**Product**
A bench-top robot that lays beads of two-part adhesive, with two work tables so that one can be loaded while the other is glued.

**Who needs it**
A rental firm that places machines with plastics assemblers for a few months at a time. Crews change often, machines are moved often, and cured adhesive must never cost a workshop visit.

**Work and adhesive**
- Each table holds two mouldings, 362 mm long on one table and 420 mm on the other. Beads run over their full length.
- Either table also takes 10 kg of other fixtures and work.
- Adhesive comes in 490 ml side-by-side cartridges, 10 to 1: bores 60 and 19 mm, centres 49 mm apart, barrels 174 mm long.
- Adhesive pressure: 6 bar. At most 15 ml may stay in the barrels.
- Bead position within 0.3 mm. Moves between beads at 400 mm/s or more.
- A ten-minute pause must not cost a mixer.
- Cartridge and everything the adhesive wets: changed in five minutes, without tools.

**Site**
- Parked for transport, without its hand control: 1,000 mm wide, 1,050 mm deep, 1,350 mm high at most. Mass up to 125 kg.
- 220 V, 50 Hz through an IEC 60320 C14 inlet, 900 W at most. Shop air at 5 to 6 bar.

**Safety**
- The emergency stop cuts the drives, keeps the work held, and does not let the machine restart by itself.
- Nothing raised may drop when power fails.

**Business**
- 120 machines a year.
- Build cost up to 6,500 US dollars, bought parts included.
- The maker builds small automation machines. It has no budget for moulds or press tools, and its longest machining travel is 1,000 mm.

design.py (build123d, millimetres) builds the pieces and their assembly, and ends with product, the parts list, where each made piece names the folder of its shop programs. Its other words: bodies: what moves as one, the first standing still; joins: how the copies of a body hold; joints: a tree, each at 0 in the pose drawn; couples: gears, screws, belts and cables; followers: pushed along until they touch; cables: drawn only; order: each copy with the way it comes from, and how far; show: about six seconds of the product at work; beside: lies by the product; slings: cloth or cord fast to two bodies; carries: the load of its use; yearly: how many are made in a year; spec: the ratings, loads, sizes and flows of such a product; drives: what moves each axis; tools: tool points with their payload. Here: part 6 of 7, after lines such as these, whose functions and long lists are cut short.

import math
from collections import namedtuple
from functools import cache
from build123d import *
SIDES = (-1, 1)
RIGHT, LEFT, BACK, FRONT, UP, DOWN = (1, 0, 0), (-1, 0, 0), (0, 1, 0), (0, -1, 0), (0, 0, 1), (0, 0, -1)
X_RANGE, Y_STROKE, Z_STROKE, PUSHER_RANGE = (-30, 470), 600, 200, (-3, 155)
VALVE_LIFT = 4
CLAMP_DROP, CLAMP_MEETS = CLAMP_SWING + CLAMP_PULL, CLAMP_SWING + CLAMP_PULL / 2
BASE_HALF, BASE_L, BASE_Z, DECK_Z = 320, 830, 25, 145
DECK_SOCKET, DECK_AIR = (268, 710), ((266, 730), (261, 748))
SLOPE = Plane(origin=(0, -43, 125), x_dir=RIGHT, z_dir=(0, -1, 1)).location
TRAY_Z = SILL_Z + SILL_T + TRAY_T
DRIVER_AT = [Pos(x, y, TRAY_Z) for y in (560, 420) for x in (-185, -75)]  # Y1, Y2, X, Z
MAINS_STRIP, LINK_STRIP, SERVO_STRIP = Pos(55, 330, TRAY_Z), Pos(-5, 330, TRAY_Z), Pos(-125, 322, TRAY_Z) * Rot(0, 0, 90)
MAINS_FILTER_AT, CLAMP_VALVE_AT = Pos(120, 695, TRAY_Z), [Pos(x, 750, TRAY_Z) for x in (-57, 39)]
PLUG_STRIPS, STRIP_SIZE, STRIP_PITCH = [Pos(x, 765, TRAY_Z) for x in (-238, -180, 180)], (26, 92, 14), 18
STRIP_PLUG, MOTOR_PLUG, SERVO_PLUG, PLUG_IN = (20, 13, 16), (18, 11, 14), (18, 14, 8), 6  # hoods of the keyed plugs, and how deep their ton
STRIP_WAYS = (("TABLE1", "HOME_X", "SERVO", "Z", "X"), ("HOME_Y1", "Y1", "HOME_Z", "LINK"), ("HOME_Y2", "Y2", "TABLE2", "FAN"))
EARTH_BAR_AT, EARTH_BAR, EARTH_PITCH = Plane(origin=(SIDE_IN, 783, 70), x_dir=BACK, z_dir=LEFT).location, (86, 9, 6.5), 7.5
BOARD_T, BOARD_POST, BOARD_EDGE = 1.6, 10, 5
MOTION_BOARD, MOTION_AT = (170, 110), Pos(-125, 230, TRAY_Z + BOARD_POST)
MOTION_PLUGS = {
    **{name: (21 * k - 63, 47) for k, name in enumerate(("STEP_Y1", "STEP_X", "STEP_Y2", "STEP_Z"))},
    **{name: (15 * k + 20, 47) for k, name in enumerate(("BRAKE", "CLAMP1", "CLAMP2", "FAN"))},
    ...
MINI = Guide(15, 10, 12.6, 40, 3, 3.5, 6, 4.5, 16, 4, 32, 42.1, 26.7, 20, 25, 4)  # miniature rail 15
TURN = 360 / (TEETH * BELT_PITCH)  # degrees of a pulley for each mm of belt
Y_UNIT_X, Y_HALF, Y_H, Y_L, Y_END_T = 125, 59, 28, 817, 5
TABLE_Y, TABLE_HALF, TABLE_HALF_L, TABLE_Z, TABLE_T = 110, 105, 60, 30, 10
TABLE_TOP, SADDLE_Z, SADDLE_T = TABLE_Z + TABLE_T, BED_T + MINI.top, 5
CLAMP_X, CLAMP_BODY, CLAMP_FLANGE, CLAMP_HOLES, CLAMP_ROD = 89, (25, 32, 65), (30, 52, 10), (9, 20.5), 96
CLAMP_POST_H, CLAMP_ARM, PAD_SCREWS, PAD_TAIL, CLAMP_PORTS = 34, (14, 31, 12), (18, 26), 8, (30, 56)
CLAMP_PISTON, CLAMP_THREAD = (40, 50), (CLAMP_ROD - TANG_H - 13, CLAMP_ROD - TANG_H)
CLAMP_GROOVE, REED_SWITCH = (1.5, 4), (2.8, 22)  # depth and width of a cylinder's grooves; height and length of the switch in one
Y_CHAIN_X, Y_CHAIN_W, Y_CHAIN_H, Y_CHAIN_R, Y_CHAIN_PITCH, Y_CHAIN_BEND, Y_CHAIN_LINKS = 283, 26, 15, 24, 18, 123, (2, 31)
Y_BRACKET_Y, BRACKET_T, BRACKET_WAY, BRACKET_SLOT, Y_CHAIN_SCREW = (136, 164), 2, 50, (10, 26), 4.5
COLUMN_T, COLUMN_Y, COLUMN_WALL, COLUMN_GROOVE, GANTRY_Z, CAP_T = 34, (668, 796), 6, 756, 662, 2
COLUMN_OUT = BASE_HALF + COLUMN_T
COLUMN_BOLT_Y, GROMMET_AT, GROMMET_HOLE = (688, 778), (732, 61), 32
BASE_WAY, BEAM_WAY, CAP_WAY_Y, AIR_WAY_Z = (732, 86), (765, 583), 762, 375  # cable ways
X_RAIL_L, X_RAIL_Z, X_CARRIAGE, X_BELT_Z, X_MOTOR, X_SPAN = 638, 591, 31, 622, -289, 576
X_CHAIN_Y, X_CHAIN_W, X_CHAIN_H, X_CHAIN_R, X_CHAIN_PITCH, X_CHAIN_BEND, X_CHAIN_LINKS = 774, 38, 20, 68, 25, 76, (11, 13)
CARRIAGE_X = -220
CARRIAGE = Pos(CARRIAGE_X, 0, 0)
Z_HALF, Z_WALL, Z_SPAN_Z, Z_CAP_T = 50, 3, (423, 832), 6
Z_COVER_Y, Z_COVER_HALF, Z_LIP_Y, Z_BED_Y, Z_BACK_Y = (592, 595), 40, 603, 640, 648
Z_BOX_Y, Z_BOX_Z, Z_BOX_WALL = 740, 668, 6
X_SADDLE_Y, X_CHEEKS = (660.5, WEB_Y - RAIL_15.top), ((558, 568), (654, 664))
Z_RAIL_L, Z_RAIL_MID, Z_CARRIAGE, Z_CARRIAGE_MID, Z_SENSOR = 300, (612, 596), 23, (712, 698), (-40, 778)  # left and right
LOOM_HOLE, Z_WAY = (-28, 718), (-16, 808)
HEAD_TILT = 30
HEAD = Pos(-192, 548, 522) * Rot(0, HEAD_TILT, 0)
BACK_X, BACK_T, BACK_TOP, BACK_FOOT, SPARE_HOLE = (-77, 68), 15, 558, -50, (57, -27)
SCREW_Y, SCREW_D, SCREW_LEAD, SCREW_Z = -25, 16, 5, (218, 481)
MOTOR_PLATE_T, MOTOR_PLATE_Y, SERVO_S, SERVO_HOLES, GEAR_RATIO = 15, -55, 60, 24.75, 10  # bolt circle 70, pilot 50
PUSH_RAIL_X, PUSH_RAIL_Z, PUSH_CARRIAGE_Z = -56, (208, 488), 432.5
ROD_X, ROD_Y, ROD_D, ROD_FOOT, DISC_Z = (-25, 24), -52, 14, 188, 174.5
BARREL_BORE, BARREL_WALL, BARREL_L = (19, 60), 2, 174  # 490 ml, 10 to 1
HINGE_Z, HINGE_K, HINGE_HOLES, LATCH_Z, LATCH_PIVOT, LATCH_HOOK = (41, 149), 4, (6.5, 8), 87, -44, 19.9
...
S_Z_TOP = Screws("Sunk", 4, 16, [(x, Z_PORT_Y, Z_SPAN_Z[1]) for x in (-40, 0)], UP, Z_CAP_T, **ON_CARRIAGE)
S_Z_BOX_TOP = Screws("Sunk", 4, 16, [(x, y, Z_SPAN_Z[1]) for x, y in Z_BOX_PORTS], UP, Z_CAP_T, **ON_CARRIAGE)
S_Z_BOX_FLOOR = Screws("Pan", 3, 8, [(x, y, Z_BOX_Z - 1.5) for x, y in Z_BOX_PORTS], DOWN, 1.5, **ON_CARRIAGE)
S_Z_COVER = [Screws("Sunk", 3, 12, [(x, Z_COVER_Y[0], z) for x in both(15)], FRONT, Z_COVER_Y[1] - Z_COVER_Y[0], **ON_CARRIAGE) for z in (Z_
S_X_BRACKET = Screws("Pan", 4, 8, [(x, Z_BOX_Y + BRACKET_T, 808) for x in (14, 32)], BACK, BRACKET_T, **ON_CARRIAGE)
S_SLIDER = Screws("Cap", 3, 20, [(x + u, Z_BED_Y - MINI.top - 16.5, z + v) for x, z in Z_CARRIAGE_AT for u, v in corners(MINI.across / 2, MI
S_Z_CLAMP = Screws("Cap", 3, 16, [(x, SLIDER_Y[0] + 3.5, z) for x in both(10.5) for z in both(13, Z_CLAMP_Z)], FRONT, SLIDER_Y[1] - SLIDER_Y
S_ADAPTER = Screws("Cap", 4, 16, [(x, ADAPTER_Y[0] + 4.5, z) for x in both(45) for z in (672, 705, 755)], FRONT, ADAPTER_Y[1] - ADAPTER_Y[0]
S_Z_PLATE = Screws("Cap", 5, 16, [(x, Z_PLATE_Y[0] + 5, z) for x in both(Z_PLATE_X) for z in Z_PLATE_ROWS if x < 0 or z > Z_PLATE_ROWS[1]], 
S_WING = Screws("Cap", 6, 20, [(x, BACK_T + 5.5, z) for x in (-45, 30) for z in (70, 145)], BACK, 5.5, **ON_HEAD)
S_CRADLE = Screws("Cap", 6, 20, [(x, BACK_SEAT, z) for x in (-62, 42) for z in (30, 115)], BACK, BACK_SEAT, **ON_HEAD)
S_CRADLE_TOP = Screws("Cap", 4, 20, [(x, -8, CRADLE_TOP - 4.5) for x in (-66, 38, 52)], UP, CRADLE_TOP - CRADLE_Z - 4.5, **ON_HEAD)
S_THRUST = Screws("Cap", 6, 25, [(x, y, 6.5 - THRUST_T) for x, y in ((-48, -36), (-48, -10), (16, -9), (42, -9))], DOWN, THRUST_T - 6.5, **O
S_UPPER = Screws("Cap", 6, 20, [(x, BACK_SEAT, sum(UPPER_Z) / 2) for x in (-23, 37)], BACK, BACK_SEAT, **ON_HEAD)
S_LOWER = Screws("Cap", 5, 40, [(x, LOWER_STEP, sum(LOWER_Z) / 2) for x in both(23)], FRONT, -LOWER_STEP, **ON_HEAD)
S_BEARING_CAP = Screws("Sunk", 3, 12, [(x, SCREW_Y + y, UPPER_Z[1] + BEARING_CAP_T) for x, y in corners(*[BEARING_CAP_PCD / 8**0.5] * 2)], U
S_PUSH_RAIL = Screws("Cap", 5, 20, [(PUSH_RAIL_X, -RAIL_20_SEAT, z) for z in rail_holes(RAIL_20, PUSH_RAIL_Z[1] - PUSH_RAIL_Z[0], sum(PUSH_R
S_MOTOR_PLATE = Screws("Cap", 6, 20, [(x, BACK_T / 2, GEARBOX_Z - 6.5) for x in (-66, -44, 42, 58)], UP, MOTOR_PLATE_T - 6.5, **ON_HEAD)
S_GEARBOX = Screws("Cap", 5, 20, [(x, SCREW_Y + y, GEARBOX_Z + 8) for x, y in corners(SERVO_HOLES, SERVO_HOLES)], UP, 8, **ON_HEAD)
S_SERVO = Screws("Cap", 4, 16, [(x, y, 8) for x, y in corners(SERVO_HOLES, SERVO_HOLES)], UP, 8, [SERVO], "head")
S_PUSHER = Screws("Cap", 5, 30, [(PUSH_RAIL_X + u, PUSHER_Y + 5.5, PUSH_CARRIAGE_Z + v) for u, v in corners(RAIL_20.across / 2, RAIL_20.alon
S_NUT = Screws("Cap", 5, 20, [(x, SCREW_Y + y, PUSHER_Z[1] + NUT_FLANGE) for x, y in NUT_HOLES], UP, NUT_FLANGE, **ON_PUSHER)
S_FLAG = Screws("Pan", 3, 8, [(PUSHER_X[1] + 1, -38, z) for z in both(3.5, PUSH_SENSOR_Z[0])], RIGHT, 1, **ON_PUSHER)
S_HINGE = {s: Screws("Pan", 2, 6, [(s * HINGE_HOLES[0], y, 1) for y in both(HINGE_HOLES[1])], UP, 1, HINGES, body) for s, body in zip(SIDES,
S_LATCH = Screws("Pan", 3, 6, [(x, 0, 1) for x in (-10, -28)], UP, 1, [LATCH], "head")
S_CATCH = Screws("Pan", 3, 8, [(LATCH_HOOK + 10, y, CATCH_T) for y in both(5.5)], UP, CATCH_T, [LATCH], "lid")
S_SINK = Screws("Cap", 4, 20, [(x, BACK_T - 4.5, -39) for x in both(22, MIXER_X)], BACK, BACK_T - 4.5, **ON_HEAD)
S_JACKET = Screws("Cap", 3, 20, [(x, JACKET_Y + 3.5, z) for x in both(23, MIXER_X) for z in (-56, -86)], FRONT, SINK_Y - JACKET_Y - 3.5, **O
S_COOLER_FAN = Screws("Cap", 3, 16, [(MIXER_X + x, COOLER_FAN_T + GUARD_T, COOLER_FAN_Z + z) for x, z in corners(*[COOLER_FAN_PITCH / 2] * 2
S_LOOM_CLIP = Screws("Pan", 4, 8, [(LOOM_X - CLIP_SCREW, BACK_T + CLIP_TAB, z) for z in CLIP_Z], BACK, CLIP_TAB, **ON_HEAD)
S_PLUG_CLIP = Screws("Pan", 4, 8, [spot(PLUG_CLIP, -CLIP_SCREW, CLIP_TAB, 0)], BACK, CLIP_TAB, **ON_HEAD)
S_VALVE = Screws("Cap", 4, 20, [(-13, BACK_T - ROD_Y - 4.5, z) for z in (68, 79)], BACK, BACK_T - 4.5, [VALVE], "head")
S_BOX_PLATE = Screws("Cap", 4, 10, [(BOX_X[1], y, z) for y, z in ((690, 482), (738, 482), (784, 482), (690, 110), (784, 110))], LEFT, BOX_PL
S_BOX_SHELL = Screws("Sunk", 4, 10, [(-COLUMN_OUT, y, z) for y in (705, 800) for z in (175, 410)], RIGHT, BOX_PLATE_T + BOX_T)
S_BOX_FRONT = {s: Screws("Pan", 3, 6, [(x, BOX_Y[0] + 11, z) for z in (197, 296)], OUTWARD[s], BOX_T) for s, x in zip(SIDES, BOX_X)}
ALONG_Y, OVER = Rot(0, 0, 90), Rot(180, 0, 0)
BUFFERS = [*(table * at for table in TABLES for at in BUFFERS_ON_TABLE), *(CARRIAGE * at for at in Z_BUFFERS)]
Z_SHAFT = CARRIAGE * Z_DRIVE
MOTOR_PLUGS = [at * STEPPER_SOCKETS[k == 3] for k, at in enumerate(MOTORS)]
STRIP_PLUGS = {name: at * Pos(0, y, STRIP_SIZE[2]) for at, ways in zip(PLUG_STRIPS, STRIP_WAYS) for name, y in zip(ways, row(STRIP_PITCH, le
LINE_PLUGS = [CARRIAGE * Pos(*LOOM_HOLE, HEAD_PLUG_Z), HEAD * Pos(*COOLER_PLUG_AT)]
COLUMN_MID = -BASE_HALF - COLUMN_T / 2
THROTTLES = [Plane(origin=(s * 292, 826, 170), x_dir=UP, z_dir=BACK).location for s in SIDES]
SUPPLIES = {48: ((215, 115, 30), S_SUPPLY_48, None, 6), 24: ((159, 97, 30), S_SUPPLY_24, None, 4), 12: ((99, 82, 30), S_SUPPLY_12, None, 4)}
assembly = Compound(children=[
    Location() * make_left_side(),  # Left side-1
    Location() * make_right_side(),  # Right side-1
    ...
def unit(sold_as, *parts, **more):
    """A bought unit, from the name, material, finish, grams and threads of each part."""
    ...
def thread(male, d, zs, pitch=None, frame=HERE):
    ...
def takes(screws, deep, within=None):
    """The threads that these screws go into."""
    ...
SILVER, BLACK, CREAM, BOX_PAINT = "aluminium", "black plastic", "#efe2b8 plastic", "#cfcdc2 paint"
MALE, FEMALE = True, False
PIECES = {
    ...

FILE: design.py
    **unit("enclosed power supply 24 V 150 W, 6.5 A, 159 x 97 x 30", ("Logic supply", "aluminium", SILVER, 480, *takes(S_SUPPLY_24, 4))),
    **unit("enclosed power supply 12 V 50 W, 4.2 A, 99 x 82 x 30", ("Cooler supply", "aluminium", SILVER, 230, *takes(S_SUPPLY_12, 4))),
    **unit("closed-loop stepper driver 48 V, 6 A peak, with alarm output and brake relay", ("Stepper driver", "aluminium", "black paint", 280)),
    **unit("AC servo driver 220 V 400 W, with alarm, ready, torque and position outputs", ("Servo driver", "PC-ABS", "dark grey plastic", 850)),
    **unit("contactor 3-pole 9 A, 24 V coil", ("Contactor", "PA6", "grey plastic", 230)),
    **unit("safety relay 24 V, two channels, manual reset, 3 NO 6 A", ("Safety relay", "PA6", "yellow plastic", 190)),
    **unit("socket strip with keyed, latching plugs, 250 V 8 A", ("Long plug strip", "PA6", "green plastic", 48), ("Plug strip", "PA6", "green plastic", 44), ("Strip plug", "PA6", "green plastic", 7)),
    **unit("round in-line connector 14, keyed, 8 contacts, 4 A", ("Line socket", "PA6", BLACK, 5), ("Line plug", "PA6", BLACK, 5)),
    **unit("earth bar 9-way, 6 mm2, brass", ("Earth bar", "brass", "brass", 44)),
    **unit("terminal strip 10-way, 15 A", ("Terminal strip", "PA6", BLACK, 55)),
    **unit("toothed lock washer DIN 6797 A 4.3", ("Earth washer", "spring steel", "zinc steel", 0.1)),
    **unit("ring terminal M4 for the earth wire", ("Earth tag", "copper", "tin", 1)),
    **unit("solenoid valve 5/2, 24 V 2.5 W, with push-in fittings", ("Solenoid valve", "aluminium", SILVER, 140)),
    **unit("bulkhead push-in fitting M12x1, 4 mm tube", ("Bulkhead fitting", "brass", "nickel", 19, thread(MALE, 12, (0, -20), 1))),
    **unit("twin in-line air throttle, 4 mm tube", ("Clamp throttles", "PBT", "white plastic", 12)),
    **unit("round front-mount socket M12x1, 4 pins, 5 A", ("Round socket", "zinc", "nickel", 7, thread(MALE, 12, (0, -12), 1), thread(MALE, 12, (2, 9), 1))),
    **unit("round cable plug M12x1, keyed, 4 contacts, 5 A", ("Round plug", "zinc", "nickel", 11, thread(FEMALE, 12, (2.5, 9), 1))),
    **unit("cable gland M12 x 1.5, nylon", ("Gland", "PA6", BLACK, 3, thread(MALE, 12, (0, -8), 1.5)), ("Gland nut", "PA6", BLACK, 1, thread(FEMALE, 12, (0, 5), 1.5))),
    **unit("air filter regulator G1/4 with hand valve, 10 bar", ("Filter body", "aluminium", SILVER, 150, *takes(S_FILTER, 11), thread(MALE, 16, (32, 42), 1), thread(MALE, 29, (-18, -26), 1.5), thread(MALE, 12, (28, 36), 1, Rot(0, 90, 0))),
           ("Filter knob", "POM", BLACK, 15, thread(FEMALE, 16, (32, 42), 1)), ("Filter bowl", "PC", "#b9bcc0 plastic", 30, thread(FEMALE, 29, (-18, -26), 1.5)),
           ("Filter valve", "PBT", "#2450b0 plastic", 20, thread(FEMALE, 12, (28, 36), 1, Rot(0, 90, 0)))),
    **unit("air regulator G1/4 for panel mounting, 0.5 to 8 bar", ("Regulator", "aluminium", BLACK, 170, thread(MALE, 30, (0, 8), 1.5)), ("Regulator nut", "POM", "red plastic", 3, thread(FEMALE, 30, (0, 7), 1.5))),
    **unit("panel pressure gauge 40, 0 to 10 bar, G1/8, with ring nut", ("Gauge", "steel", "chrome", 60, thread(MALE, GAUGE_D, (0, -10), 1.5)), ("Gauge dial", "aluminium", "white paint", 2), ("Gauge hand", "aluminium", "black paint", 0.1), ("Gauge nut", "steel", "zinc steel", 12, thread(FEMALE, GAUGE_D, (-BOX_T, -BOX_T - 5), 1.5))),
    **unit("touch panel 4.3 inch, 24 V 4 W, with clamp", ("Touch panel", "ABS", BLACK, 220), ("Touch glass", "glass", "#9cc8d2 plastic", 20), ("Touch panel clamp", "ABS", BLACK, 10)),
    **unit("pilot lamp 5.5 mm, 24 V 20 mA, snap-in", ("Pilot lamp", "PC", BLACK, 1)),
}


# ================================================================ bodies and joints
def copies(name, *numbers):
    return [f"{name}-{n}" for n in numbers]


def one(*names):
    return [f"{name}-1" for name in names]


def share(name, k, count):
    """The copies that the unit numbered k gets, where each gets count."""
    return copies(name, *range(k * count + 1, (k + 1) * count + 1))


AXES = ("y1", "y2", "x", "z")
HEAD_PINS = [*copies("Dowel", 1, 2), "Diamond pin-1", "Small dowel-3", "Small diamond pin-3"]
BASE_PINS, BEAM_PINS = [[f"Dowel-{k + 3}", f"Diamond pin-{k + 2}"] for k in (0, 1)], [[f"Small dowel-{n}", f"Small diamond pin-{n}"] for n in (1, 2)]
BODIES = {
    "frame": [],
    **{on: [*(f"{name}-{k + 1}" for name in ("Y saddle", "Belt jaw", "Belt plate", "Table", "Nest plate", "Y chain bracket", "Bracket grommet", "Y chain end", "Reed switch")), *share("Clamp cylinder", k, 2), *share("Nut M3", k, 2), *copies(("Short workpiece", "Long workpiece")[k], 1, 2),
            *(c for name in ("Miniature carriage", "Post", "Fork", "Rest pin", "Buffer", "Buffer core") for c in share(name, k, 4))] for k, on in enumerate(ON_TABLES)},
    **{f"{on} piston": [f"Clamp piston-{k + 1}"] for k, on in enumerate(ON_CLAMPS)},

    **{on: [f"Clamp {name}-{k + 1}" for name in ("rod", "post", "arm", "pad")] for k, on in enumerate(ON_CLAMPS)},
    **{f"{axis} rotor": [f"Stepper rotor-{k + 1}", f"Pulley-{k + 1}", *share("Pulley set screw", k, 2)] for k, axis in enumerate(AXES[:3])},
    **{f"{axis} idler": [f"Idler-{k + 1}", *share("Small bearing outer", k, 2)] for k, axis in enumerate(AXES)},
    "carriage": [*one("X saddle", "Low spacer", "Z housing", "Z box", "Z box floor", "Z top cap", "Z foot cap", "Z cover", "X chain bracket", "X chain end", "Z motor belt", "Brake stepper", "Brake stepper plug", "Z idler block", "Z belt"),
                 *copies("X carriage", 1, 2, 3), "Belt jaw-3", "Belt plate-3", *copies("Z rail", 1, 2), *copies("Shaft block", 1, 2), *copies("Buffer", 9, 10, 11), *copies("Buffer core", 9, 10, 11), "Photo sensor-4", "Sensor plug-4",
                 "Lead grommet-2", "Idler axle-4", "Idler spacer-4", "Axle clip-4", "Earth washer-7", "Earth tag-7", "Line socket-1", "Line plug-1", *copies("Nut M4", 11, 12, 13, 14),
                 *copies("Small bearing inner", 7, 8), *copies("Small bearing outer", 9, 10), *copies("Z grommet", 1, 2), *copies("Nut M3", 5, 6)],
    "z shaft": [*one("Z shaft", "Shaft spacer", "Large pulley"), "Pulley-4", *copies("Pulley set screw", 7, 8, 9, 10), *copies("Shaft shim", 1, 2), *copies("Small bearing inner", 9, 10)],
    "z rotor": [*one("Brake stepper rotor", "Small pulley"), *copies("Pulley set screw", 11, 12)],
    "head": [*one("Z slider", "Z belt clamp", "Z adapter", "Z plate", "Backplate", "Motor plate", "Upper block", "Bearing cap", "Lower block", "Pusher rail", "Floating bearing outer", "Gearbox front",
                  "Gearbox ring", "Gearbox adapter", "Servo", "Cradle", "Cradle top", "Thrust plate", "Latch base", "Cartridge", "Mixer", "Mixer clip", "Heat sink", "Cooling element", "Cooler fan", "Thermistor", "Thermal cut-out",
                  "Thermal pad", "Fan guard", "Cold block", "Jacket", "Mixer cap", "Valve bracket", "Valve slide", "Valve knob", "Valve body", "Needle", "Valve cylinder", "Plug clip"), "Line socket-2", "Line plug-2",
             *share("Miniature carriage", 2, 4), *HEAD_PINS, *(c for name in ("Photo sensor", "Sensor plug") for c in copies(name, 5, 6)),
             *(c for name in ("Servo plug", "Fixed bearing outer", "Fixed leaf", "Loom clip") for c in copies(name, 1, 2))],
    "pusher": [*one("Pusher block", "Pusher carriage", "Pusher flag", "Ball nut", "Small disc", "Large disc"), *copies("Push rod", 1, 2)],
    "screw": [*one("Ball screw", "Floating bearing inner", "Circlip", "Bearing spacer", "Bearing lock nut", "Lower coupling hub", "Upper coupling hub", "Coupling spider", "Gearbox output"),
              *copies("Fixed bearing inner", 1, 2), *copies("Coupling set screw", 1, 2)],
    "servo rotor": one("Servo rotor", "Gearbox input"),
    "small piston": one("Small piston"),
    "large piston": one("Large piston"),
    "stem": one("Valve stem", "Stem coupler", "Valve piston"),
    "lid": [*one("Lid", "Catch plate"), *copies("Moving leaf", 1, 2)],
    "lever": one("Latch lever"),
    "bail": one("Latch bail"),
}
for screw_name, screw_copies in FITTED.items():
    for number, (_, body) in enumerate(screw_copies, 1):
        if body != "frame":
            BODIES[body].append(f"{screw_name}-{number}")


def joint(name, kind, on, moves, frame, axis=UP, at=(0, 0, 0), **more):
    return {"name": name, "type": kind, "on": on, "moves": moves, "at": spot(frame, *at), "axis": heading(frame, axis), **more}


def wheel(name, on, frame):
    return joint(name, "hinge", on, name, frame)


SWING = (90, -90, 90, -90)
JOINTS = [
    *(joint(axis, "slide", "frame", on, at, BACK, (0, 0, SADDLE_Z), range=[0, Y_STROKE]) for axis, on, at in zip(AXES, ON_TABLES, TABLES)),
    joint("x", "slide", "frame", "carriage", CARRIAGE, RIGHT, (0, X_SADDLE_Y[1], X_RAIL_Z), range=X_RANGE),
    joint("z", "slide", "carriage", "head", CARRIAGE, UP, (0, Z_BED_Y - MINI.top, sum(Z_CARRIAGE_MID) / 2), range=[-Z_STROKE, 0]),
    joint("pusher", "slide", "head", "pusher", SPINDLE, DOWN, (0, 0, PUSH_CARRIAGE_Z), range=PUSHER_RANGE),
    joint("valve", "slide", "head", "stem", VALVE, UP, (0, 0, STEM_Z[1]), range=[0, VALVE_LIFT]),
    # over the first 7.5 of its piston's drop the cam track in each cylinder swings the rod above the work; then it holds the rod's angle, and the piston pulls straight down
    *(joint(on, "slide", ON_TABLES[k // 2], f"{on} piston", CLAMPS[k], DOWN, (0, 0, CLAMP_PISTON[1]), range=[0, CLAMP_DROP]) for k, on in enumerate(ON_CLAMPS)),
    *(joint(f"{on} swing", "hinge", f"{on} piston", on, CLAMPS[k], DOWN, (0, 0, CLAMP_PISTON[1]), range=sorted((0, SWING[k])), holds_by=[f"Clamp cylinder-{k + 1}", f"Clamp rod-{k + 1}"]) for k, on in enumerate(ON_CLAMPS)),
    *(wheel(f"{axis} rotor", "frame", at) for axis, at in zip(AXES, DRIVES)),
    *(wheel(f"{axis} idler", "carriage" if axis == "z" else "frame", at) for axis, at in zip(AXES, IDLERS)),
    wheel("z shaft", "carriage", Z_SHAFT),
    wheel("z rotor", "carriage", MOTORS[3] * OVER),
    wheel("screw", "head", GEARBOX),
    wheel("servo rotor", "head", SERVO),
    # the barrels are open at the top, so the pistons have no stop there; in use they only go down, and are thrown away with the cartridge
    *(joint(name, "slide", "head", name, HEAD, DOWN, (x, ROD_Y, BARREL_L), range=[PUSHER_RANGE[0] - 0.5, PUSHER_RANGE[1] + 2], comes_out=True) for name, x in zip(("small piston", "large piston"), ROD_X)),
    # the lever snaps 1 mm past centre; as it opens, the bail turns with it and then swings some 200 degrees clear, but its range here is its play on the shut latch
    joint("lever", "hinge", "head", "lever", LATCH, BACK, (LEVER_PIN[0], 0, LEVER_PIN[1]), range=[0, 130], after={"bail": 135}, holds_by="hand"),
    joint("bail", "hinge", "lever", "bail", LATCH, FRONT, (BAIL_PIN[0], 0, BAIL_PIN[1]), range=[-4, 4], slack=True),
    joint("lid", "hinge", "head", "lid", HINGES[0], FRONT, (0, 0, HINGE_K / 2), range=[0, 165], after={"lever": 130, "bail": 200}, holds_by=one("Latch bail", "Catch plate")),
]

COUPLES = [
    *({"follows": f"{axis} rotor", "drive": axis, "ratio": way * TURN, "between": [f"Pulley-{k + 1}", f"Belt jaw-{k + 1}"], "belt": belt}
      for k, (axis, way, belt) in enumerate(zip(AXES, (1, 1, -1), ("Y belt-1", "Y belt-2", "X belt-1")))),
    *({"follows": f"{axis} idler", "drive": driver, "between": [f"Idler-{k + 1}", f"Pulley-{k + 1}"], "belt": belt}
      for k, (axis, driver, belt) in enumerate(zip(AXES, ("y1 rotor", "y2 rotor", "x rotor", "z shaft"), ("Y belt-1", "Y belt-2", "X belt-1", "Z belt-1")))),
    {"follows": "z shaft", "drive": "z", "ratio": -TURN, "between": ["Pulley-4", "Z belt clamp-1"], "belt": "Z belt-1"},
    {"follows": "z rotor", "drive": "z shaft", "between": one("Small pulley", "Large pulley"), "belt": "Z motor belt-1"},
    {"follows": "screw", "drive": "pusher", "ratio": 360 / SCREW_LEAD, "between": one("Ball screw", "Ball nut"), "unit": True},
    {"follows": "servo rotor", "drive": "screw", "ratio": GEAR_RATIO, "between": one("Gearbox input", "Gearbox output"), "unit": True},
]

DRIVEN = [
    # at full speed a stepper gives about 1.1 N m, at rest 1.9. The ramps are set to 1.5 m/s2, for which the gantry's 22 kg, its seals and its chain take 45 N
    *({"joint": axis, "by": [f"Stepper-{k + 1}", f"Stepper rotor-{k + 1}"], "rated": 80, "peak": 160, "speed": 500} for k, axis in enumerate(AXES[:3])),
    # the head weighs 157 N with a full cartridge, which is 0.6 N m at motor and brake; 1.1 N m give 288 N before the belts' losses
    {"joint": "z", "by": one("Brake stepper", "Brake stepper rotor"), "rated": 255, "peak": 440, "speed": 300, "brake": True},
    {"joint": "pusher", "by": one("Servo", "Servo rotor"), "rated": 2000, "peak": 2500, "speed": 5},  # the driver limits the torque: 2 kN are 6.4 bar in the barrels
    {"joint": "valve", "by": one("Valve cylinder", "Valve piston"), "rated": 33, "peak": 39, "speed": 100},
    *({"joint": on, "by": [f"Clamp cylinder-{k + 1}", f"Clamp piston-{k + 1}"], "rated": 80, "peak": 96, "speed": 50} for k, on in enumerate(ON_CLAMPS)),  # at 5 and at 6 bar
]

JOINS = [
    *([f"Small bearing outer-{n}", seat_name, "press"] for n, seat_name in enumerate([*copies("Idler", 1, 1, 2, 2, 3, 3, 4, 4), *copies("Shaft block", 1, 2)], 1)),
    *([pin, home, "press"] for pins, home in zip((HEAD_PINS, *BASE_PINS, *BEAM_PINS), one("Backplate", "Left side", "Right side", "Beam", "Beam")) for pin in pins),
    *([*one(a, b), "snap"] for a, b in (("Mixer cap", "Cold block"), ("Valve stem", "Stem coupler"))),
    *([*one(a, b), "snap"] for a, b in (("Rocker housing", "Console"), ("Keypad", "Console"), ("Mains inlet", "Rear panel"), ("Column grommet", "Left column"), ("Blind grommet", "Right column"), ("Box grommet", "Box front"), ("Pilot lamp", "Box front"),
                                       ("Base sleeve", "Left column"), ("Beam grommet", "Left column"), ("Air grommet", "Left column"), ("Cap grommet", "Left column cap"))),
    *([f"Bed grommet-{n}", "Deck-1", "snap"] for n in (1, 2)),  # through the bed; the barb catches under the deck
    *([f"Lead grommet-{n}", wall, "snap"] for n, wall in enumerate(one("Beam", "Z housing"), 1)),
    *([f"Ledge grommet-{n}", side, "snap"] for n, side in enumerate(one(*["Left side"] * 3, *["Right side"] * 3), 1)),
    *([f"Bracket grommet-{n}", f"Y chain bracket-{n}", "snap"] for n in (1, 2)),
    *([f"Z grommet-{n}", wall, "snap"] for n, wall in enumerate(one("Z box", "Z top cap"), 1)),
    *([f"Clinch nut-{n}", "Box front-1", "press"] for n in (1, 2, 3, 4)),
    *([*one(name, "Valve body"), "press"] for name in ("Needle", "Mixer")),  # Luer tapers
    [*one("Mixer", "Cartridge"), "press"],  # pushed on the outlet and locked by its clip's bayonet
    [*one("Purge cup", "Cup holder"), "clamp"],
    ["Plug clip-1", "Line socket-2", "clamp"],
    *([f"Reed switch-{n}", cylinder, "clamp"] for n, cylinder in enumerate(copies("Clamp cylinder", 1, 4), 1)),  # its own screw wedges it in the groove
    *([*one(a, b), "glue"] for a, b in (("Thermistor", "Cold block"), ("Thermal cut-out", "Heat sink"), ("Thermal pad", "Cooling element"))),
    # these come as parts of bought units, however their makers fix them
    *([f"Button body-{n}", bezel, "glue"] for n, bezel in enumerate([*copies("Button light", 1, 2), *copies("Button seal", 1, 2)], 1)),
    *([*one(a, b), "glue"] for a, b in (("Touch glass", "Touch panel"), ("Gauge dial", "Gauge"), ("Gauge hand", "Gauge dial"), ("Pendant screen", "Pendant"), ("Pendant keys", "Pendant"))),
    [*one("Touch panel clamp", "Touch panel"), "press"],  # hooked in and tightened by its own screws
    *([f"{work}-{n + 1}", rest, "rests"] for k, work in enumerate(("Short workpiece", "Long workpiece")) for n in (0, 1) for name in ("Rest pin", "Fork") for rest in share(name, 2 * k + n, 2)),
]


# ================================================================ order of assembly
def put(names, way=None, travel=0, frame=HERE, **more):
    names = [names] if isinstance(names, str) else names
    names = [n if n[0] == "@" or n.rpartition("-")[2].isdigit() else f"{n}-1" for n in names]
    return {"put": names, **({"from": heading(frame, way), "travel": travel} if way else {}), **more}


def group(name, way, travel, frame, *steps):
    """What is built aside, and then put in as one."""
    return [{"group": name, "steps": flat(steps)}, put("@" + name, way, travel, frame)]


def flat(steps):
    return [s for step in steps for s in (flat(step) if isinstance(step, (list, tuple)) else [step])]


def rail_screws(screws, k, carriages, shift):
    """First the screws that lie open; then the carriages are run aside for the others."""
    step, way = screws.step(k), Vector(shift).normalized()
    along = [(screws.frames[k] * p).position.dot(way) for p in screws.seats]
    covered = [n for n, u in zip(step["put"], along) if u < min(along) + Vector(shift).length]
    return [{**step, "put": [n for n in step["put"] if n not in covered]}, {**step, "put": covered, "aside": {c: shift for c in carriages}}]


def small_bearing(n):
    return copies("Small bearing inner", n) + copies("Small bearing outer", n)


def set_screws(k, at, travel=8):
    return [put(name, way, travel, at) for name, way in zip(share("Pulley set screw", k, 2), (BACK, RIGHT))]


def buffers(*numbers):
    return [put([f"Buffer-{n}", f"Buffer core-{n}"], UP, 12, BUFFERS[n - 1]) for n in numbers]


def sensor(k, way, travel):
    return put([f"Photo sensor-{k + 1}", f"Sensor plug-{k + 1}"], way, travel)


def earth(k):
    return [put(f"Earth {part}-{k + 1}", UP, 10, EARTHS[k]) for part in ("washer", "tag")]


def earthed(*which):
    return [[earth(k), S_EARTH.step(k)] for k in which]


def chain_nuts(k, way):
    """They go in at the open end of the chain's end link."""
    return {"put": share("Nut M3", k, 2), "path": [(0, 0, -4), tuple(25 * v for v in way)]}


def motor_steps(k, parts, pulley, hub):
    at = MOTORS[k]
    return group(f"{AXES[k]} motor", DOWN, 45, at, put(parts), put(pulley, UP, 30, at), set_screws(hub, at))


def idler_steps(k):
    n, at = k + 1, IDLERS[k]
    return [put(f"Idler axle-{n}"),
            group(f"{AXES[k]} wheel", UP, 30, at, put(f"Idler-{n}"), put(small_bearing(2 * n - 1), DOWN, 10, at), put(f"Idler spacer-{n}", UP, 20, at), put(small_bearing(2 * n), UP, 10, at)),
            put(f"Axle clip-{n}", LEFT, 15, at)]


def drive_steps(k, belt, **more):
    """The belt goes round both wheels with the idler let in, and is clamped in the open; then the draw screw tensions it."""
    n, at, jaw = k + 1, IDLERS[k], JAWS[k]
    return [motor_steps(k, [f"Stepper{part}-{n}" for part in ("", " rotor", " plug")], f"Pulley-{n}", k), S_MOTOR.step(k),
            put(f"Idler plate-{n}", DOWN, 20, at), put(f"Tension block-{n}", DOWN, 20, at), S_TENSION_BLOCK.step(k), group(f"{AXES[k]} idler unit", UP, 45, at, idler_steps(k)), S_AXLE.step(k),
            put(belt, in_place="threaded"), put(f"Belt jaw-{n}", UP, 30, jaw), put(f"Belt plate-{n}", path=[heading(jaw, (0, 2, 0)), heading(jaw, (0, 0, 30))]), {**S_BELT.step(k), **more},
            S_DRAW.step(k), S_IDLER.step(k)]


def y_unit_steps(k):
    n, carriages = k + 1, share("Miniature carriage", k, 4)
    return [put(f"Y bed-{n}", UP, 20), put([*share("Y rail", k, 2), *carriages], UP, 30), rail_screws(S_Y_RAIL, k, carriages, (0, 200, 0)),
            sensor(k, UP, 25), S_Y_SENSOR.step(k), put(f"Bed grommet-{n}", UP, 14), drive_steps(k, f"Y belt-{n}"),
            group(f"saddle {n}", UP, 35, HERE, put(f"Y saddle-{n}"), buffers(*range(4 * k + 1, 4 * k + 5))), S_Y_SADDLE.step(k), S_Y_JAW.step(k), put(f"Y cover-{n}", UP, 20),
            [[put(f"Y end plate-{2 * k + e + 1}", way, 15), S_Y_END.step(2 * k + e)] for e, way in enumerate((FRONT, BACK))]]


def table_steps(k):
    n, out = k + 1, OUTWARD[SIDES[k]]
    clamps = [[put([f"Clamp cylinder-{c + 1}", f"Clamp piston-{c + 1}", f"Clamp rod-{c + 1}"], UP, 80), S_CLAMP.step(c), put(f"Clamp post-{c + 1}", UP, 15),
               group(f"arm {c + 1}", UP, 20, HERE, put(f"Clamp arm-{c + 1}"), put(f"Clamp pad-{c + 1}", DOWN, 10), S_PAD.step(c)), S_ARM.step(c)] for c in (2 * k, 2 * k + 1)]
    return [group(f"table top {n}", UP, 20, HERE, put(f"Table-{n}"), put(share("Post", k, 4), UP, 10), S_POST_FOOT.step(k)), S_TABLE.step(k), clamps, put(f"Reed switch-{n}", UP, 50),
            group(f"nest {n}", UP, 70, HERE, put(f"Nest plate-{n}"), put(share("Fork", k, 4), UP, 10), S_FORK.step(k), put(share("Rest pin", k, 4), UP, 70), S_PIN.step(k)), S_POST_HEAD.step(k),
            put(f"Y chain bracket-{n}", out, 30), S_Y_BRACKET.step(k), put(f"Bracket grommet-{n}", out, 10),
            put([f"Y chain-{n}", f"Y chain end-{n}"], out, 60), S_Y_CHAIN_FOOT.step(k), S_Y_CHAIN_HEAD.step(k), chain_nuts(k, BACK)]


def on_tray(names, screws):
    return [put(names, UP, 80), screws.step()]

ELECTRICS = group(
    "electrics", FRONT, BASE_L + 20, HERE, put("Tray"), on_tray("Motor supply", S_SUPPLY_48), on_tray("Logic supply", S_SUPPLY_24), on_tray("Cooler supply", S_SUPPLY_12),
    on_tray(share("Stepper driver", 0, 4), S_DRIVER), on_tray("Servo driver", S_SERVO_DRIVER), on_tray("Contactor", S_CONTACTOR), on_tray(share("Terminal strip", 0, 3), S_STRIP),
    on_tray("Safety relay", S_RELAY), on_tray(["Long plug strip", *copies("Plug strip", 1, 2)], S_PLUG_STRIP),
    on_tray(["Mains filter", "Filter terminals"], S_MAINS_FILTER), earthed(*ON_TRAY), on_tray(share("Solenoid valve", 0, 2), S_SOLENOID),
    put(share("Board standoff", 0, 4), UP, 80), on_tray("Motion board", S_MOTION_BOARD))

CONSOLE = group(
    "console unit", FRONT, 60, HERE, put("Console"), S_EARTH_STUDS[1].step(), earth(8), put("Nut M4-10", UP, 10),
    [[put([f"Button body-{n}", f"Button cap-{n}", f"Button light-{n}" if n < 3 else f"Button seal-{n - 2}"], UP, 45, SLOPE), put(f"Button nut-{n}", DOWN, 70, SLOPE)] for n in (1, 2, 3, 4)],
    put(["Stop body", "Stop head"], UP, 25, SLOPE), put("Stop nut", DOWN, 70, SLOPE), put("Stop contacts", DOWN, 70, SLOPE), put(["Keypad", "Keypad display"], UP, 25, SLOPE),
    put(["Rocker housing", "Rocker"], FRONT, 45), put(["USB socket", "Pendant socket"], BACK, 60), S_USB.step(), put(copies("Jack post", 1, 2), FRONT, 10))

BEAM = [
    put("Beam"), [put(pins, OUTWARD[s], 10) for pins, s in zip(BEAM_PINS, SIDES)], earthed(*ON_BEAM),
    put(["X rail-1", *copies("X carriage", 1, 2)], FRONT, 40), rail_screws(S_X_RAIL, 0, copies("X carriage", 1, 2), (200, 0, 0)),
    sensor(2, FRONT, 40), S_SENSOR.step(0), put("Lead grommet-1", FRONT, 12), drive_steps(2, "X belt", aside=dict.fromkeys(copies("X carriage", 1, 2), (200, 0, 0))),
    put("X saddle", FRONT, 50), S_X_SADDLE.step(), S_X_JAW.step()]

COLUMN_GROMMETS = [[put("Column grommet", LEFT, 12), put("Beam grommet", RIGHT, 12), put("Air grommet", BACK, 12)], put("Blind grommet", RIGHT, 12)]
COLUMNS = [group(f"column {k + 1}", OUTWARD[s], 40, HERE, put(name), put([f"Bumper-{k + 1}", f"Bumper core-{k + 1}"], OUTWARD[-s], 15), put(f"Crossbar angle-{k + 1}", OUTWARD[-s], 10), S_ANGLE.step(k),
                 COLUMN_GROMMETS[k], put(f"{name} cap", UP, 10), S_COLUMN_CAP[s].step()) + [S_BEAM[s].step()] for k, (s, name) in enumerate(zip(SIDES, ("Left column", "Right column")))]
# Each column goes on sideways, and hangs on its dowels while its bolts find the slot nuts, which their spring balls keep in place.
# The two screws of the low rail that the Z unit hides go in first; the rest, and the crossbar's, follow once the Z unit has lined the rail up
LOW_RAIL = S_LOW_RAIL.step()
GANTRY = [
    {"group": "gantry", "steps": flat([BEAM, COLUMNS[0], put("Cap grommet", UP, 10)])}, put("@gantry", path=[(-15, 0, 0), (0, 0, 200)]), S_COLUMN[-1].step(), COLUMNS[1], S_COLUMN[1].step(),
    group("low guide", FRONT, 140, HERE, put("Crossbar"), put(["X rail-2", "X carriage-3"], FRONT, 20), {**LOW_RAIL, "put": LOW_RAIL["put"][1:3], "aside": {"X carriage-3": (200, 0, 0)}}),
    put(share("Cover spacer", 0, 2), FRONT, 25), put("Beam cover", FRONT, 20), [S_X_COVER[s].step() for s in SIDES], put("Beam back", BACK, 10), S_BEAM_BACK.step()]

Z_CARRIAGE_NAMES = share("Miniature carriage", 2, 4)
PILLOWS = [group(f"pillow {k + 1}", RIGHT, 75, HERE, put(f"Shaft block-{k + 1}"), put(small_bearing(9 + k), OUTWARD[-s], 10)) for k, s in enumerate(SIDES)]
Z_UNIT = group(
    "z unit", FRONT, 160, HERE, put("Z housing"), put("Z box", BACK, 20), S_Z_BOX.step(), earthed(*ON_Z_BOX),
    put([*copies("Z rail", 1, 2), *Z_CARRIAGE_NAMES], FRONT, 45), rail_screws(S_Z_RAIL, 0, Z_CARRIAGE_NAMES, (0, 0, -110)), sensor(3, FRONT, 45), S_SENSOR.step(1), put("Lead grommet-2", FRONT, 12),
    motor_steps(3, [f"Brake stepper{part}" for part in ("", " rotor", " plug")], "Small pulley", 5), S_Z_MOTOR.step(), put(copies("Nut M4", 11, 12, 13, 14), path=[(-8, 0, 0), (0, 0, -80)]),
    group("z top shaft", FRONT, 60, HERE, put("Z shaft"), PILLOWS[0], put("Shaft shim-1", RIGHT, 70), put("Pulley-4", RIGHT, 70), put("Shaft shim-2", RIGHT, 40), PILLOWS[1], put("Shaft spacer", RIGHT, 30),
          put("Large pulley", RIGHT, 30), set_screws(3, Z_SHAFT), set_screws(4, Z_SHAFT, 25)), S_SHAFT_BLOCK.step(),
    put("Z motor belt", in_place="wound"), put("Z box floor", DOWN, 10), S_Z_BOX_FLOOR.step(), put(["Line socket", "Line plug"], UP, 90),
    group("z roof", UP, 20, HERE, put("Z top cap"), buffers(11)), S_Z_TOP.step(), S_Z_BOX_TOP.step(), put("Z foot cap", DOWN, 10), S_Z_FOOT.step(), put("Z grommet-1", BACK, 12), put("Z grommet-2", UP, 12))

SPINDLE_UNIT = group(
    "spindle", FRONT, 70, HEAD, put(["Ball screw", "Ball nut"]), put("Pusher block", DOWN, 260, HEAD), S_NUT.step(),
    group("fixed end", UP, 70, HEAD, put("Upper block"), [put([f"Fixed bearing inner-{n}", f"Fixed bearing outer-{n}"], UP, 25, HEAD) for n in (1, 2)], put("Bearing cap", UP, 10, HEAD), S_BEARING_CAP.step()),
    put("Bearing spacer", UP, 40, HEAD), put("Bearing lock nut", UP, 35, HEAD), put("Lower coupling hub", UP, 20, HEAD), put("Coupling set screw-1", RIGHT, 15, HEAD), put("Coupling spider", UP, 20, HEAD),
    put(["Floating bearing inner", "Floating bearing outer"], DOWN, 20, HEAD), put("Circlip", DOWN, 10, HEAD), put("Lower block", DOWN, 25, HEAD))

VALVE_UNIT = group(
    "valve unit", FRONT, 70, HERE, put("Valve bracket"), put(["Valve cylinder", "Valve piston"], UP, 25), put("Stem coupler", DOWN, 15), put("Valve slide", DOWN, 70), put("Valve knob", LEFT, 20))

# The wetted parts are put together on the bench and laid in from the front, as at each change
WET_TRAIN = group(
    "cartridge unit", FRONT, 70, HERE, put(["Cartridge", "Small piston", "Large piston"]), put("Mixer", DOWN, 15, HEAD), put("Mixer clip", DOWN, 85, HEAD),
    put("Valve body", DOWN, 15, HEAD), put("Valve stem", UP, 40), put("Needle", DOWN, 15))
WET_TRAIN[-1]["aside"] = {"Valve slide-1": (0, 0, -2)}

HEAD_UNIT = group(
    "head unit", FRONT, 40, HERE, put("Backplate"), put(HEAD_PINS, FRONT, 15), put(["Pusher rail", "Pusher carriage"], FRONT, 20),
    rail_screws(S_PUSH_RAIL, 0, one("Pusher carriage"), spot(Rot(0, HEAD_TILT, 0), 0, 0, -100)), SPINDLE_UNIT, S_UPPER.step(), S_LOWER.step(), S_PUSHER.step(),
    put(copies("Push rod", 1, 2), DOWN, 30, HEAD), put(["Small disc", "Large disc"], DOWN, 20, HEAD), put("Motor plate", UP, 20, HEAD), S_MOTOR_PLATE.step(),
    group("gearbox unit", UP, 55, HEAD, put([f"Gearbox {part}" for part in ("front", "ring", "adapter", "output", "input")]), put("Upper coupling hub", DOWN, 20, HEAD), put("Coupling set screw-2", RIGHT, 15, HEAD)),
    S_GEARBOX.steps_round(), put(["Servo", "Servo rotor", *copies("Servo plug", 1, 2)], UP, 40, HEAD), S_SERVO.steps_round(),
    [sensor(k, FRONT, 70) for k in (4, 5)], S_SENSOR.step(2, 3), put("Pusher flag", FRONT, 60), S_FLAG.step(),
    group("cradle unit", FRONT, 40, HERE, put("Cradle"), put("Cradle top", UP, 10, HEAD), S_CRADLE_TOP.step(), put("Thrust plate", DOWN, 10, HEAD), S_THRUST.step()), S_CRADLE.step(),
    group("sink unit", FRONT, 90, HERE, put("Heat sink"), put("Thermal cut-out", BACK, 30)), S_SINK.step(), put("Cooler fan", BACK, 25), put("Fan guard", BACK, 25), S_COOLER_FAN.step(),
    put("Cooling element", FRONT, 60), put("Thermal pad", FRONT, 60), put(copies("Loom clip", 1, 2), BACK, 15), S_LOOM_CLIP.step(),
    group("cold unit", FRONT, 60, HERE, put("Cold block"), put("Thermistor", UP, 15, HEAD)), put("Jacket", FRONT, 60), S_JACKET.step(),
    group("cooler's connector", BACK, 25, HERE, put(["Line socket-2", "Line plug-2"]), put("Plug clip", DOWN, 30, HEAD)), S_PLUG_CLIP.step(),
    VALVE_UNIT, S_VALVE.step(), WET_TRAIN, put("Mixer cap", FRONT, 30),
    group("lid unit", FRONT, 50, HERE, put("Lid"), put("Catch plate", RIGHT, 10, HEAD), S_CATCH.step(), [put([f"Fixed leaf-{n}", f"Moving leaf-{n}"], LEFT, 10, HEAD) for n in (1, 2)], S_HINGE[1].step()),
    S_HINGE[-1].step(), {**put(["Latch base", "Latch lever", "Latch bail"]), "path": [(0, -2, 0), spot(Rot(0, HEAD_TILT, 0), 20, 0, 0)]},
    {**S_LATCH.step(), "aside": dict.fromkeys(one("Latch lever", "Latch bail"), spot(Rot(0, HEAD_TILT, 0), 30, -25, 30))},  # with the lever swung open
    put("Z plate", BACK, 20), S_WING.step())

SIDE_BOX = group(
    "side box", LEFT, 30, HERE, put("Box shell"), put("Box plate", RIGHT, 10), S_BOX_SHELL.step(), put(share("Nut M4", 0, 4), LEFT, 15),
    put(share("Board spacer", 0, 4), FRONT, 170), S_BOX_SPACER.step(), put("Pusher board", FRONT, 170), S_PUSHER_BOARD.step(),
    put("Solenoid valve-3", FRONT, 170), S_BOX_SOLENOID.step(), put(share("Nut M3", 3, 2), FRONT, 170),
    group("box door", FRONT, 180, HERE, put("Box front"), [put(share("Clinch nut", k, 2), OUTWARD[-s], 10) for k, s in enumerate(SIDES)],
          put(["Touch panel", "Touch glass"], FRONT, 35), put("Touch panel clamp", BACK, 170), put(["Gauge", "Gauge dial", "Gauge hand"], FRONT, 45),
          put("Gauge nut", BACK, 170), put("Regulator", BACK, 210), put("Regulator nut", FRONT, 45), put("Pilot lamp", FRONT, 15), put(["Round socket-3", "Gland"], UP, 20),
          put(["Panel nut", "Gland nut"], DOWN, 20), put("Box grommet", DOWN, 10)), [S_BOX_FRONT[s].step() for s in SIDES])

UNDER_DECK = [(-20, 0, 0), (0, 100, 0)]
ORDER = flat([
    put(["Left side", "Right side"]), put(share("Ledge grommet", 0, 6), DOWN, 12), put(copies("Cross member", 1, 2, 3), UP, 40), [S_CROSS[s].step() for s in SIDES], put("Deck", UP, 20), S_DECK.step(),
    earthed(*ON_CROSS, *ON_DECK, *ON_SIDE), {**put("Earth bar"), "path": UNDER_DECK}, {"put": S_EARTH_BAR.names[0], "path": UNDER_DECK},
    put(BASE_PINS[0], LEFT, 15), put(BASE_PINS[1], RIGHT, 15),
    put(share("Bulkhead fitting", 0, 4), UP, 25), put(copies("Round socket", 1, 2), UP, 20), y_unit_steps(0), y_unit_steps(1), table_steps(0), table_steps(1),
    group("purge station", UP, 40, HERE, put("Cup holder"), S_PINCH.step()), S_HOLDER.step(), put("Purge cup", UP, 40),
    put("Floor", DOWN, 20), [S_FLOOR[s].step() for s in SIDES], put(share("Foot", 0, 4), DOWN, 30),
    put(share("Slot nut", 0, 8), BACK, 170), GANTRY, put("Base sleeve", RIGHT, 45),
    ELECTRICS, put(share("Strip plug", 0, len(STRIP_PLUGS)), path=[(0, 0, 10), (0, 130, 0)]), put(["Left lug", "Right lug"], FRONT, 10), [S_LUG[s].step() for s in SIDES], CONSOLE,
    [[put(f"Console end-{k + 1}", OUTWARD[s], 10), S_END_TO_LUG[s].step(), S_END_TO_CONSOLE[s].step()] for k, s in enumerate(SIDES)],
    group("rear unit", BACK, 45, HERE, put("Rear panel"), put("Base fan", FRONT, 10), S_FAN.step(), put(share("Nut M4", 1, 4), FRONT, 15), put("Mains inlet", BACK, 40),
          S_EARTH_STUDS[0].step(), earth(7), put("Nut M4-9", FRONT, 10)),
    [S_REAR[s].step() for s in SIDES], S_TRAY.step(), put("Rating plate", LEFT, 10), S_RATING.step(),
    put("Low spacer", FRONT, 30), Z_UNIT, {**S_HOUSING.step(), "aside": dict.fromkeys(Z_CARRIAGE_NAMES, (0, 0, -Z_STROKE))}, S_LOW_CARRIAGE.step(),
    {**LOW_RAIL, "put": LOW_RAIL["put"][:1] + LOW_RAIL["put"][3:]}, S_CROSSBAR.step(),
    group("z tensioner", FRONT, 50, HERE, idler_steps(3), put("Z idler block", LEFT, 10), S_AXLE.step(3)), S_Z_IDLER.step(), S_Z_DRAW.step(), buffers(9, 10),
    group("z slide", FRONT, 50, HERE, put("Z slider"), put("Z belt clamp", BACK, 25), S_Z_CLAMP.step()), S_SLIDER.step(), put("Z belt", in_place="threaded"), put("Z cover", FRONT, 20), [screws.step() for screws in S_Z_COVER],
    put("Z adapter", FRONT, 10), S_ADAPTER.step(), HEAD_UNIT, S_Z_PLATE.step(),
    put("X chain bracket", BACK, 60), S_X_BRACKET.step(), put(["X chain", "X chain end"], BACK, 60), S_X_CHAIN_FOOT.step(), S_X_CHAIN_HEAD.step(), chain_nuts(2, LEFT),
    group("filter unit", BACK, 30, HERE, put("Filter plate"), put([f"Filter {part}" for part in ("body", "knob", "bowl", "valve")], BACK, 10), S_FILTER.step()), S_FILTER_PLATE.step(),
    SIDE_BOX, S_BOX_PLATE.step(), put(copies("Round plug", 1, 2, 3), UP, 20), put(copies("Clamp throttles", 1, 2), BACK, 40),
    put("Pendant plug-1", FRONT, 20), put(copies("Jack screw", 1, 2), FRONT, 40),
    group("pendant unit", FRONT, 60, HERE, put(["Pendant", "Pendant screen", "Pendant keys"]), put("Pendant plug-2", LEFT, 15), put(copies("Jack screw", 3, 4), LEFT, 40)),
    put([*copies("Short workpiece", 1, 2), *copies("Long workpiece", 1, 2)], UP, 40),
])


# ================================================================ cables and tubes
def cable(d, finish, *way, smooth=False):
    """way: points, and the names of the bodies that carry the points after them. Corners are rounded; a smooth cable passes through every point."""
    body, stops = "frame", []
    for item in way:
        if isinstance(item, str):
            body = item
        elif not stops or (Vector(item) - stops[-1][1]).length > 0.5:
            stops.append((body, Vector(item)))
    through = []
    for k, (body, p) in enumerate(stops):
        before, after = p - stops[max(k - 1, 0)][1], stops[min(k + 1, len(stops) - 1)][1] - p
        if smooth or k in (0, len(stops) - 1) or before.get_angle(after) < 12:
            through.append((body, p, sum((leg.normalized() for leg in (before, after) if leg.length), Vector())))
        else:
            reach = min(3.2 * d, before.length * (0.95 if k == 1 else 0.48), after.length * (0.95 if k == len(stops) - 2 else 0.48))
            through += [(body, p - before.normalized() * reach, before), (body, p + after.normalized() * reach, after)]
    return {"d": d, "finish": finish, "through": [[body, [round(v, 1) for v in p], [round(v, 3) for v in way.normalized()]] for body, p, way in through]}


SHEATH, TUBE, EARTH = "black rubber", "#2457c5 plastic", "#7fb52a plastic"
LANE_Z = 108  # the harness runs under the cross members


def rise(p):
    return [p, (p[0], p[1], LANE_Z)]


def across(a, b):
    """From one terminal under the deck to another."""
    return [*rise(a), *reversed(rise(b))]


def plug(name):
    return spot(MOTION_AT, *MOTION_PLUGS[name], BOARD_T)


def box_plug(name, *onward):
    x, y, z = spot(PUSHER_BOARD_AT, *PUSHER_PLUGS[name], BOARD_T)
    return [(x, y, z), (x, y - 45, z), *onward]


def strip(k, at=MAINS_STRIP):
    return spot(at, 0, row(10.5, 10)[k], 17)


def tag(k, out=0):
    """The barrel of an earth tag, or a point so far off the wall."""
    return spot(EARTHS[k], 14 + 0.6 * out, 0, EARTH_GRIP + 0.5 + out)


def terminal(at, volts, y):
    return spot(at, SUPPLIES[volts][0][0] / 2 - 9, y, 14)


def driver(k, y):
    return spot(DRIVER_AT[k], 0, y, 41)


def from_console(p, to):
    return [p, (p[0], p[1] + 45, min(p[2], 85)), (to[0], 130, LANE_Z), (to[0], to[1], LANE_Z), to]


def lead(name):
    """The top of a plug at the tray's rear edge."""
    return spot(STRIP_PLUGS[name], 0, 0, STRIP_PLUG[2])


def to_strip(start, name):
    """On the tray, from a terminal to the flank of a plug strip."""
    (x, y, _), side = lead(name), -1 if name in STRIP_WAYS[1] else 1
    lane, z = x + 29 * side, TRAY_Z + STRIP_SIZE[2] / 2
    return [*rise(start), (lane, 640, LANE_Z), (lane, 700, z), (lane, y, z), (x + side * STRIP_SIZE[0] / 2, y, z)]


def base_way(k, r=7.6):
    """Through the left side member, in place k of seven round the hole."""
    y, z = (c + r * f(k * 2 * math.pi / 7) for c, f in zip(BASE_WAY, (math.cos, math.sin)))
    return [(-250, y, z), (COLUMN_MID - 5, y, z)]


def into_column(name, k):
    x, y, _ = lead(name)
    return [lead(name), (x, y, LANE_Z - 6), *base_way(k)]


def from_bar(k, *onward):
    """Out of one terminal of the earth bar."""
    x, y, z = spot(EARTH_BAR_AT, row(EARTH_PITCH, len(EARTHS))[k], 1, EARTH_BAR[2] / 2)
    return [(x, y, z), (x, y, z + 24), (x - 40, y, z + 24), *onward]


def motor_end(k, out=0):
    return spot(MOTOR_PLUGS[k], 0, 0, MOTOR_PLUG[2] + out)


def sensor_end(k):
    """Up through the grommet, and into the sensor's plug."""
    return [spot(LEAD_WAYS[k], 0, 0, -25), spot(LEAD_WAYS[k], 0, 0, 3.5), spot(SENSORS[k], 29, 0, 3.5)]


def line_end(k, s):
    return spot(LINE_PLUGS[k], 0, 0, s * COUPLING_PLUG[1])


def from_box(k):
    """Through both grommets, in place k of five."""
    u, v = (5.5 * f(k * 2 * math.pi / 5) for f in (math.cos, math.sin))
    (x, y), (side, z) = BOX_WAY, GROMMET_AT
    return [(x + u, y + v, BOX_Z[0] + 40), (x + u, y + v, 112), (x + u + 20, y + v - 5, z + 22 + u), (-403, side + v, z + u), (COLUMN_MID, side + v, z + u)]


def arc(centre, r, start, way, up):
    """Half a turn from centre + r * start, heading along way at first."""
    return [tuple(Vector(centre) + (Vector(start) * math.cos(a) + Vector(way) * math.sin(a)) * r + Vector(up)) for a in (k * math.pi / 18 for k in range(19))]

def over_beam(y, z):
    """Up the left column and through the X chain, at that offset from its middle."""
    middle, low = GANTRY_Z + X_CHAIN_TOP / 2, GANTRY_Z + X_CHAIN_H / 2 + z
    bend = arc((X_CHAIN_BEND, X_CHAIN_Y, middle), X_CHAIN_R - z, DOWN, RIGHT, (0, y, 0))
    return [(COLUMN_MID + z, 752 + y, 200), (COLUMN_MID + z, 752 + y, 560), (COLUMN_MID + z, CAP_WAY_Y + y, 630), (COLUMN_MID + z, CAP_WAY_Y + y, low + 16), (-290, X_CHAIN_Y + y, low + 10), (-255, X_CHAIN_Y + y, low),
            (-240, X_CHAIN_Y + y, low), (X_CHAIN_BEND - 12, X_CHAIN_Y + y, low), *bend, "carriage", (CARRIAGE_X + 46, *bend[-1][1:])]


def into_z_box(y, z):
    height = GANTRY_Z + X_CHAIN_TOP - X_CHAIN_H / 2 - z
    return [(CARRIAGE_X + Z_WAY[0] - y / 2, X_CHAIN_Y + y, height), (CARRIAGE_X + Z_WAY[0] - y / 2, Z_BOX_Y - 10, height)]


def on_head(*points):
    return [spot(HEAD, *p) for p in points]


LOOM_START = [spot(CARRIAGE, *LOOM_HOLE, z) for z in (Z_SPAN_Z[1] - 4, Z_SPAN_Z[1] + 16)] + [(-236, 704, 885)]  # from here it spans free to the back of the head
LOOM = [(-10, 576, 990), (85, 576, 1030), (135, 569, 1030), (164, 562, 996),
        *on_head((LOOM_X, 13, 535), *((LOOM_X, BACK_T, z) for z in CLIP_Z), (LOOM_X, 12, 270), (77, -6, 218), (48, -12, 187), (-10, -12, 186), (-60, -14, 184), (-125, -14, 172)), (-301, 540, 692), (-337, 522, 610), (-312, 500, 552)]
COOLER_WAY = [line_end(1, -1), *on_head((-89, 10, -12), (-90, -2, -18))]  # behind the lid's swing
BOX_LOOM = [(*BOX_WAY, BOX_Z[0] + 4), (*BOX_WAY, 116), (-443, 740, 82), (-403, GROMMET_AT[0], GROMMET_AT[1] + 2), (-COLUMN_OUT + 8, *GROMMET_AT)]


def in_loom(d, finish, lead_in, offset, count, *onward):
    """A cable that joins the head's loom for so many of its points."""
    wrapped = [tuple(Vector(p) + Vector(offset)) for p in (*LOOM_START, *LOOM[:count])]
    first = cable(d, finish, *lead_in, (*wrapped[0][:2], 812), wrapped[0])
    rest = cable(d, finish, "carriage", *wrapped[:3], "head", *wrapped[3:], *onward, smooth=True)
    return {**first, "through": first["through"][:-1] + rest["through"]}


def to_table(k, d, finish, start, x, *ends):
    """Through a Y chain, at that offset from its middle, and on under the nest."""
    s, low = SIDES[k], DECK_Z + Y_CHAIN_H / 2 + 1.5
    lane, turn = s * (Y_CHAIN_X + x), sum(Y_BRACKET_Y) / 2
    bend = arc((lane, Y_CHAIN_BEND, DECK_Z + Y_CHAIN_TOP / 2), Y_CHAIN_R - 1.5, DOWN, FRONT, (0, 0, 0))
    way = (turn + x / 2.2, DECK_Z + BRACKET_WAY + (2.2 if x == 0 else -1.4))
    return cable(d, finish, *start, (lane, 700, low), (lane, 680, low), (lane, 650, low), ON_TABLES[k], (lane, Y_CHAIN_BEND + 12, low), *bend, (lane, turn + 30 + x, bend[-1][2]),
                 (s * 256, turn + 30 + x, way[1]), (s * 250, *way), (s * 222, *way), *ends)


def table_cables(k):
    s, middle = SIDES[k], SIDES[k] * Y_UNIT_X
    out = []
    for n, (x, y) in enumerate(DECK_AIR):
        port, height = spot(CLAMP_VALVE_AT[k], (-18, -2)[n], 24, 11), DECK_Z + TABLE_TOP + CLAMP_PORTS[n]
        near, far = (spot(THROTTLES[k], 5 * SIDES[n], side * s * 5, -10) for side in SIDES)
        out += [cable(4, TUBE, port, (port[0], 798, port[2]), (port[0], 798, 98 + 5 * n), (s * 80, 738 + 8 * n, 98 + 5 * n), (s * 200, 738 + 8 * n, 92), (s * x, y, 92), (s * x, y, DECK_Z - 18)),
                cable(4, TUBE, (s * x, y, DECK_Z + 16), (s * x, y, DECK_Z + 36), (far[0], 792, far[2] + 6), far),
                to_table(k, 4, TUBE, [near, (near[0], 780, near[2])], 5 * SIDES[n], (middle + s * 75, 165, 205), (middle + s * CLAMP_X, 165, height), (middle + s * CLAMP_X, TABLE_Y + 28, height)),
                cable(4, TUBE, ON_TABLES[k], (middle + s * 82, 163, 205), (middle + s * 66, 176, 200), (middle - s * 70, 176, 200), (middle - s * CLAMP_X, 165, height), (middle - s * CLAMP_X, TABLE_Y + 28, height))]
    x, y = s * DECK_SOCKET[0], DECK_SOCKET[1]
    return out + [cable(4, SHEATH, lead(f"TABLE{k + 1}"), (*lead(f"TABLE{k + 1}")[:2], 88), (x, y, 88), (x, y, DECK_Z - 12)),
                  to_table(k, 4, SHEATH, [(x, y, DECK_Z + 12), (x, y, DECK_Z + 46), (s * 280, y + 36, DECK_Z + 46), (s * Y_CHAIN_X, y + 36, DECK_Z + 9)], 0,
                           (middle + s * 70, 142, 200), (middle + s * 70, TABLE_Y, 204), spot(REED_SWITCHES[k], REED_SWITCH[0], 0, 0))]


def y_cables(k):
    motor, home, (x, y, z) = lead(f"Y{k + 1}"), lead(f"HOME_Y{k + 1}"), motor_end(k, 21)
    return [cable(7, SHEATH, *rise(motor), (x, y, LANE_Z), (x, y, z), motor_end(k)),
            cable(2, SHEATH, *rise(home), (*sensor_end(k)[0][:2], LANE_Z), *sensor_end(k)[1:])]
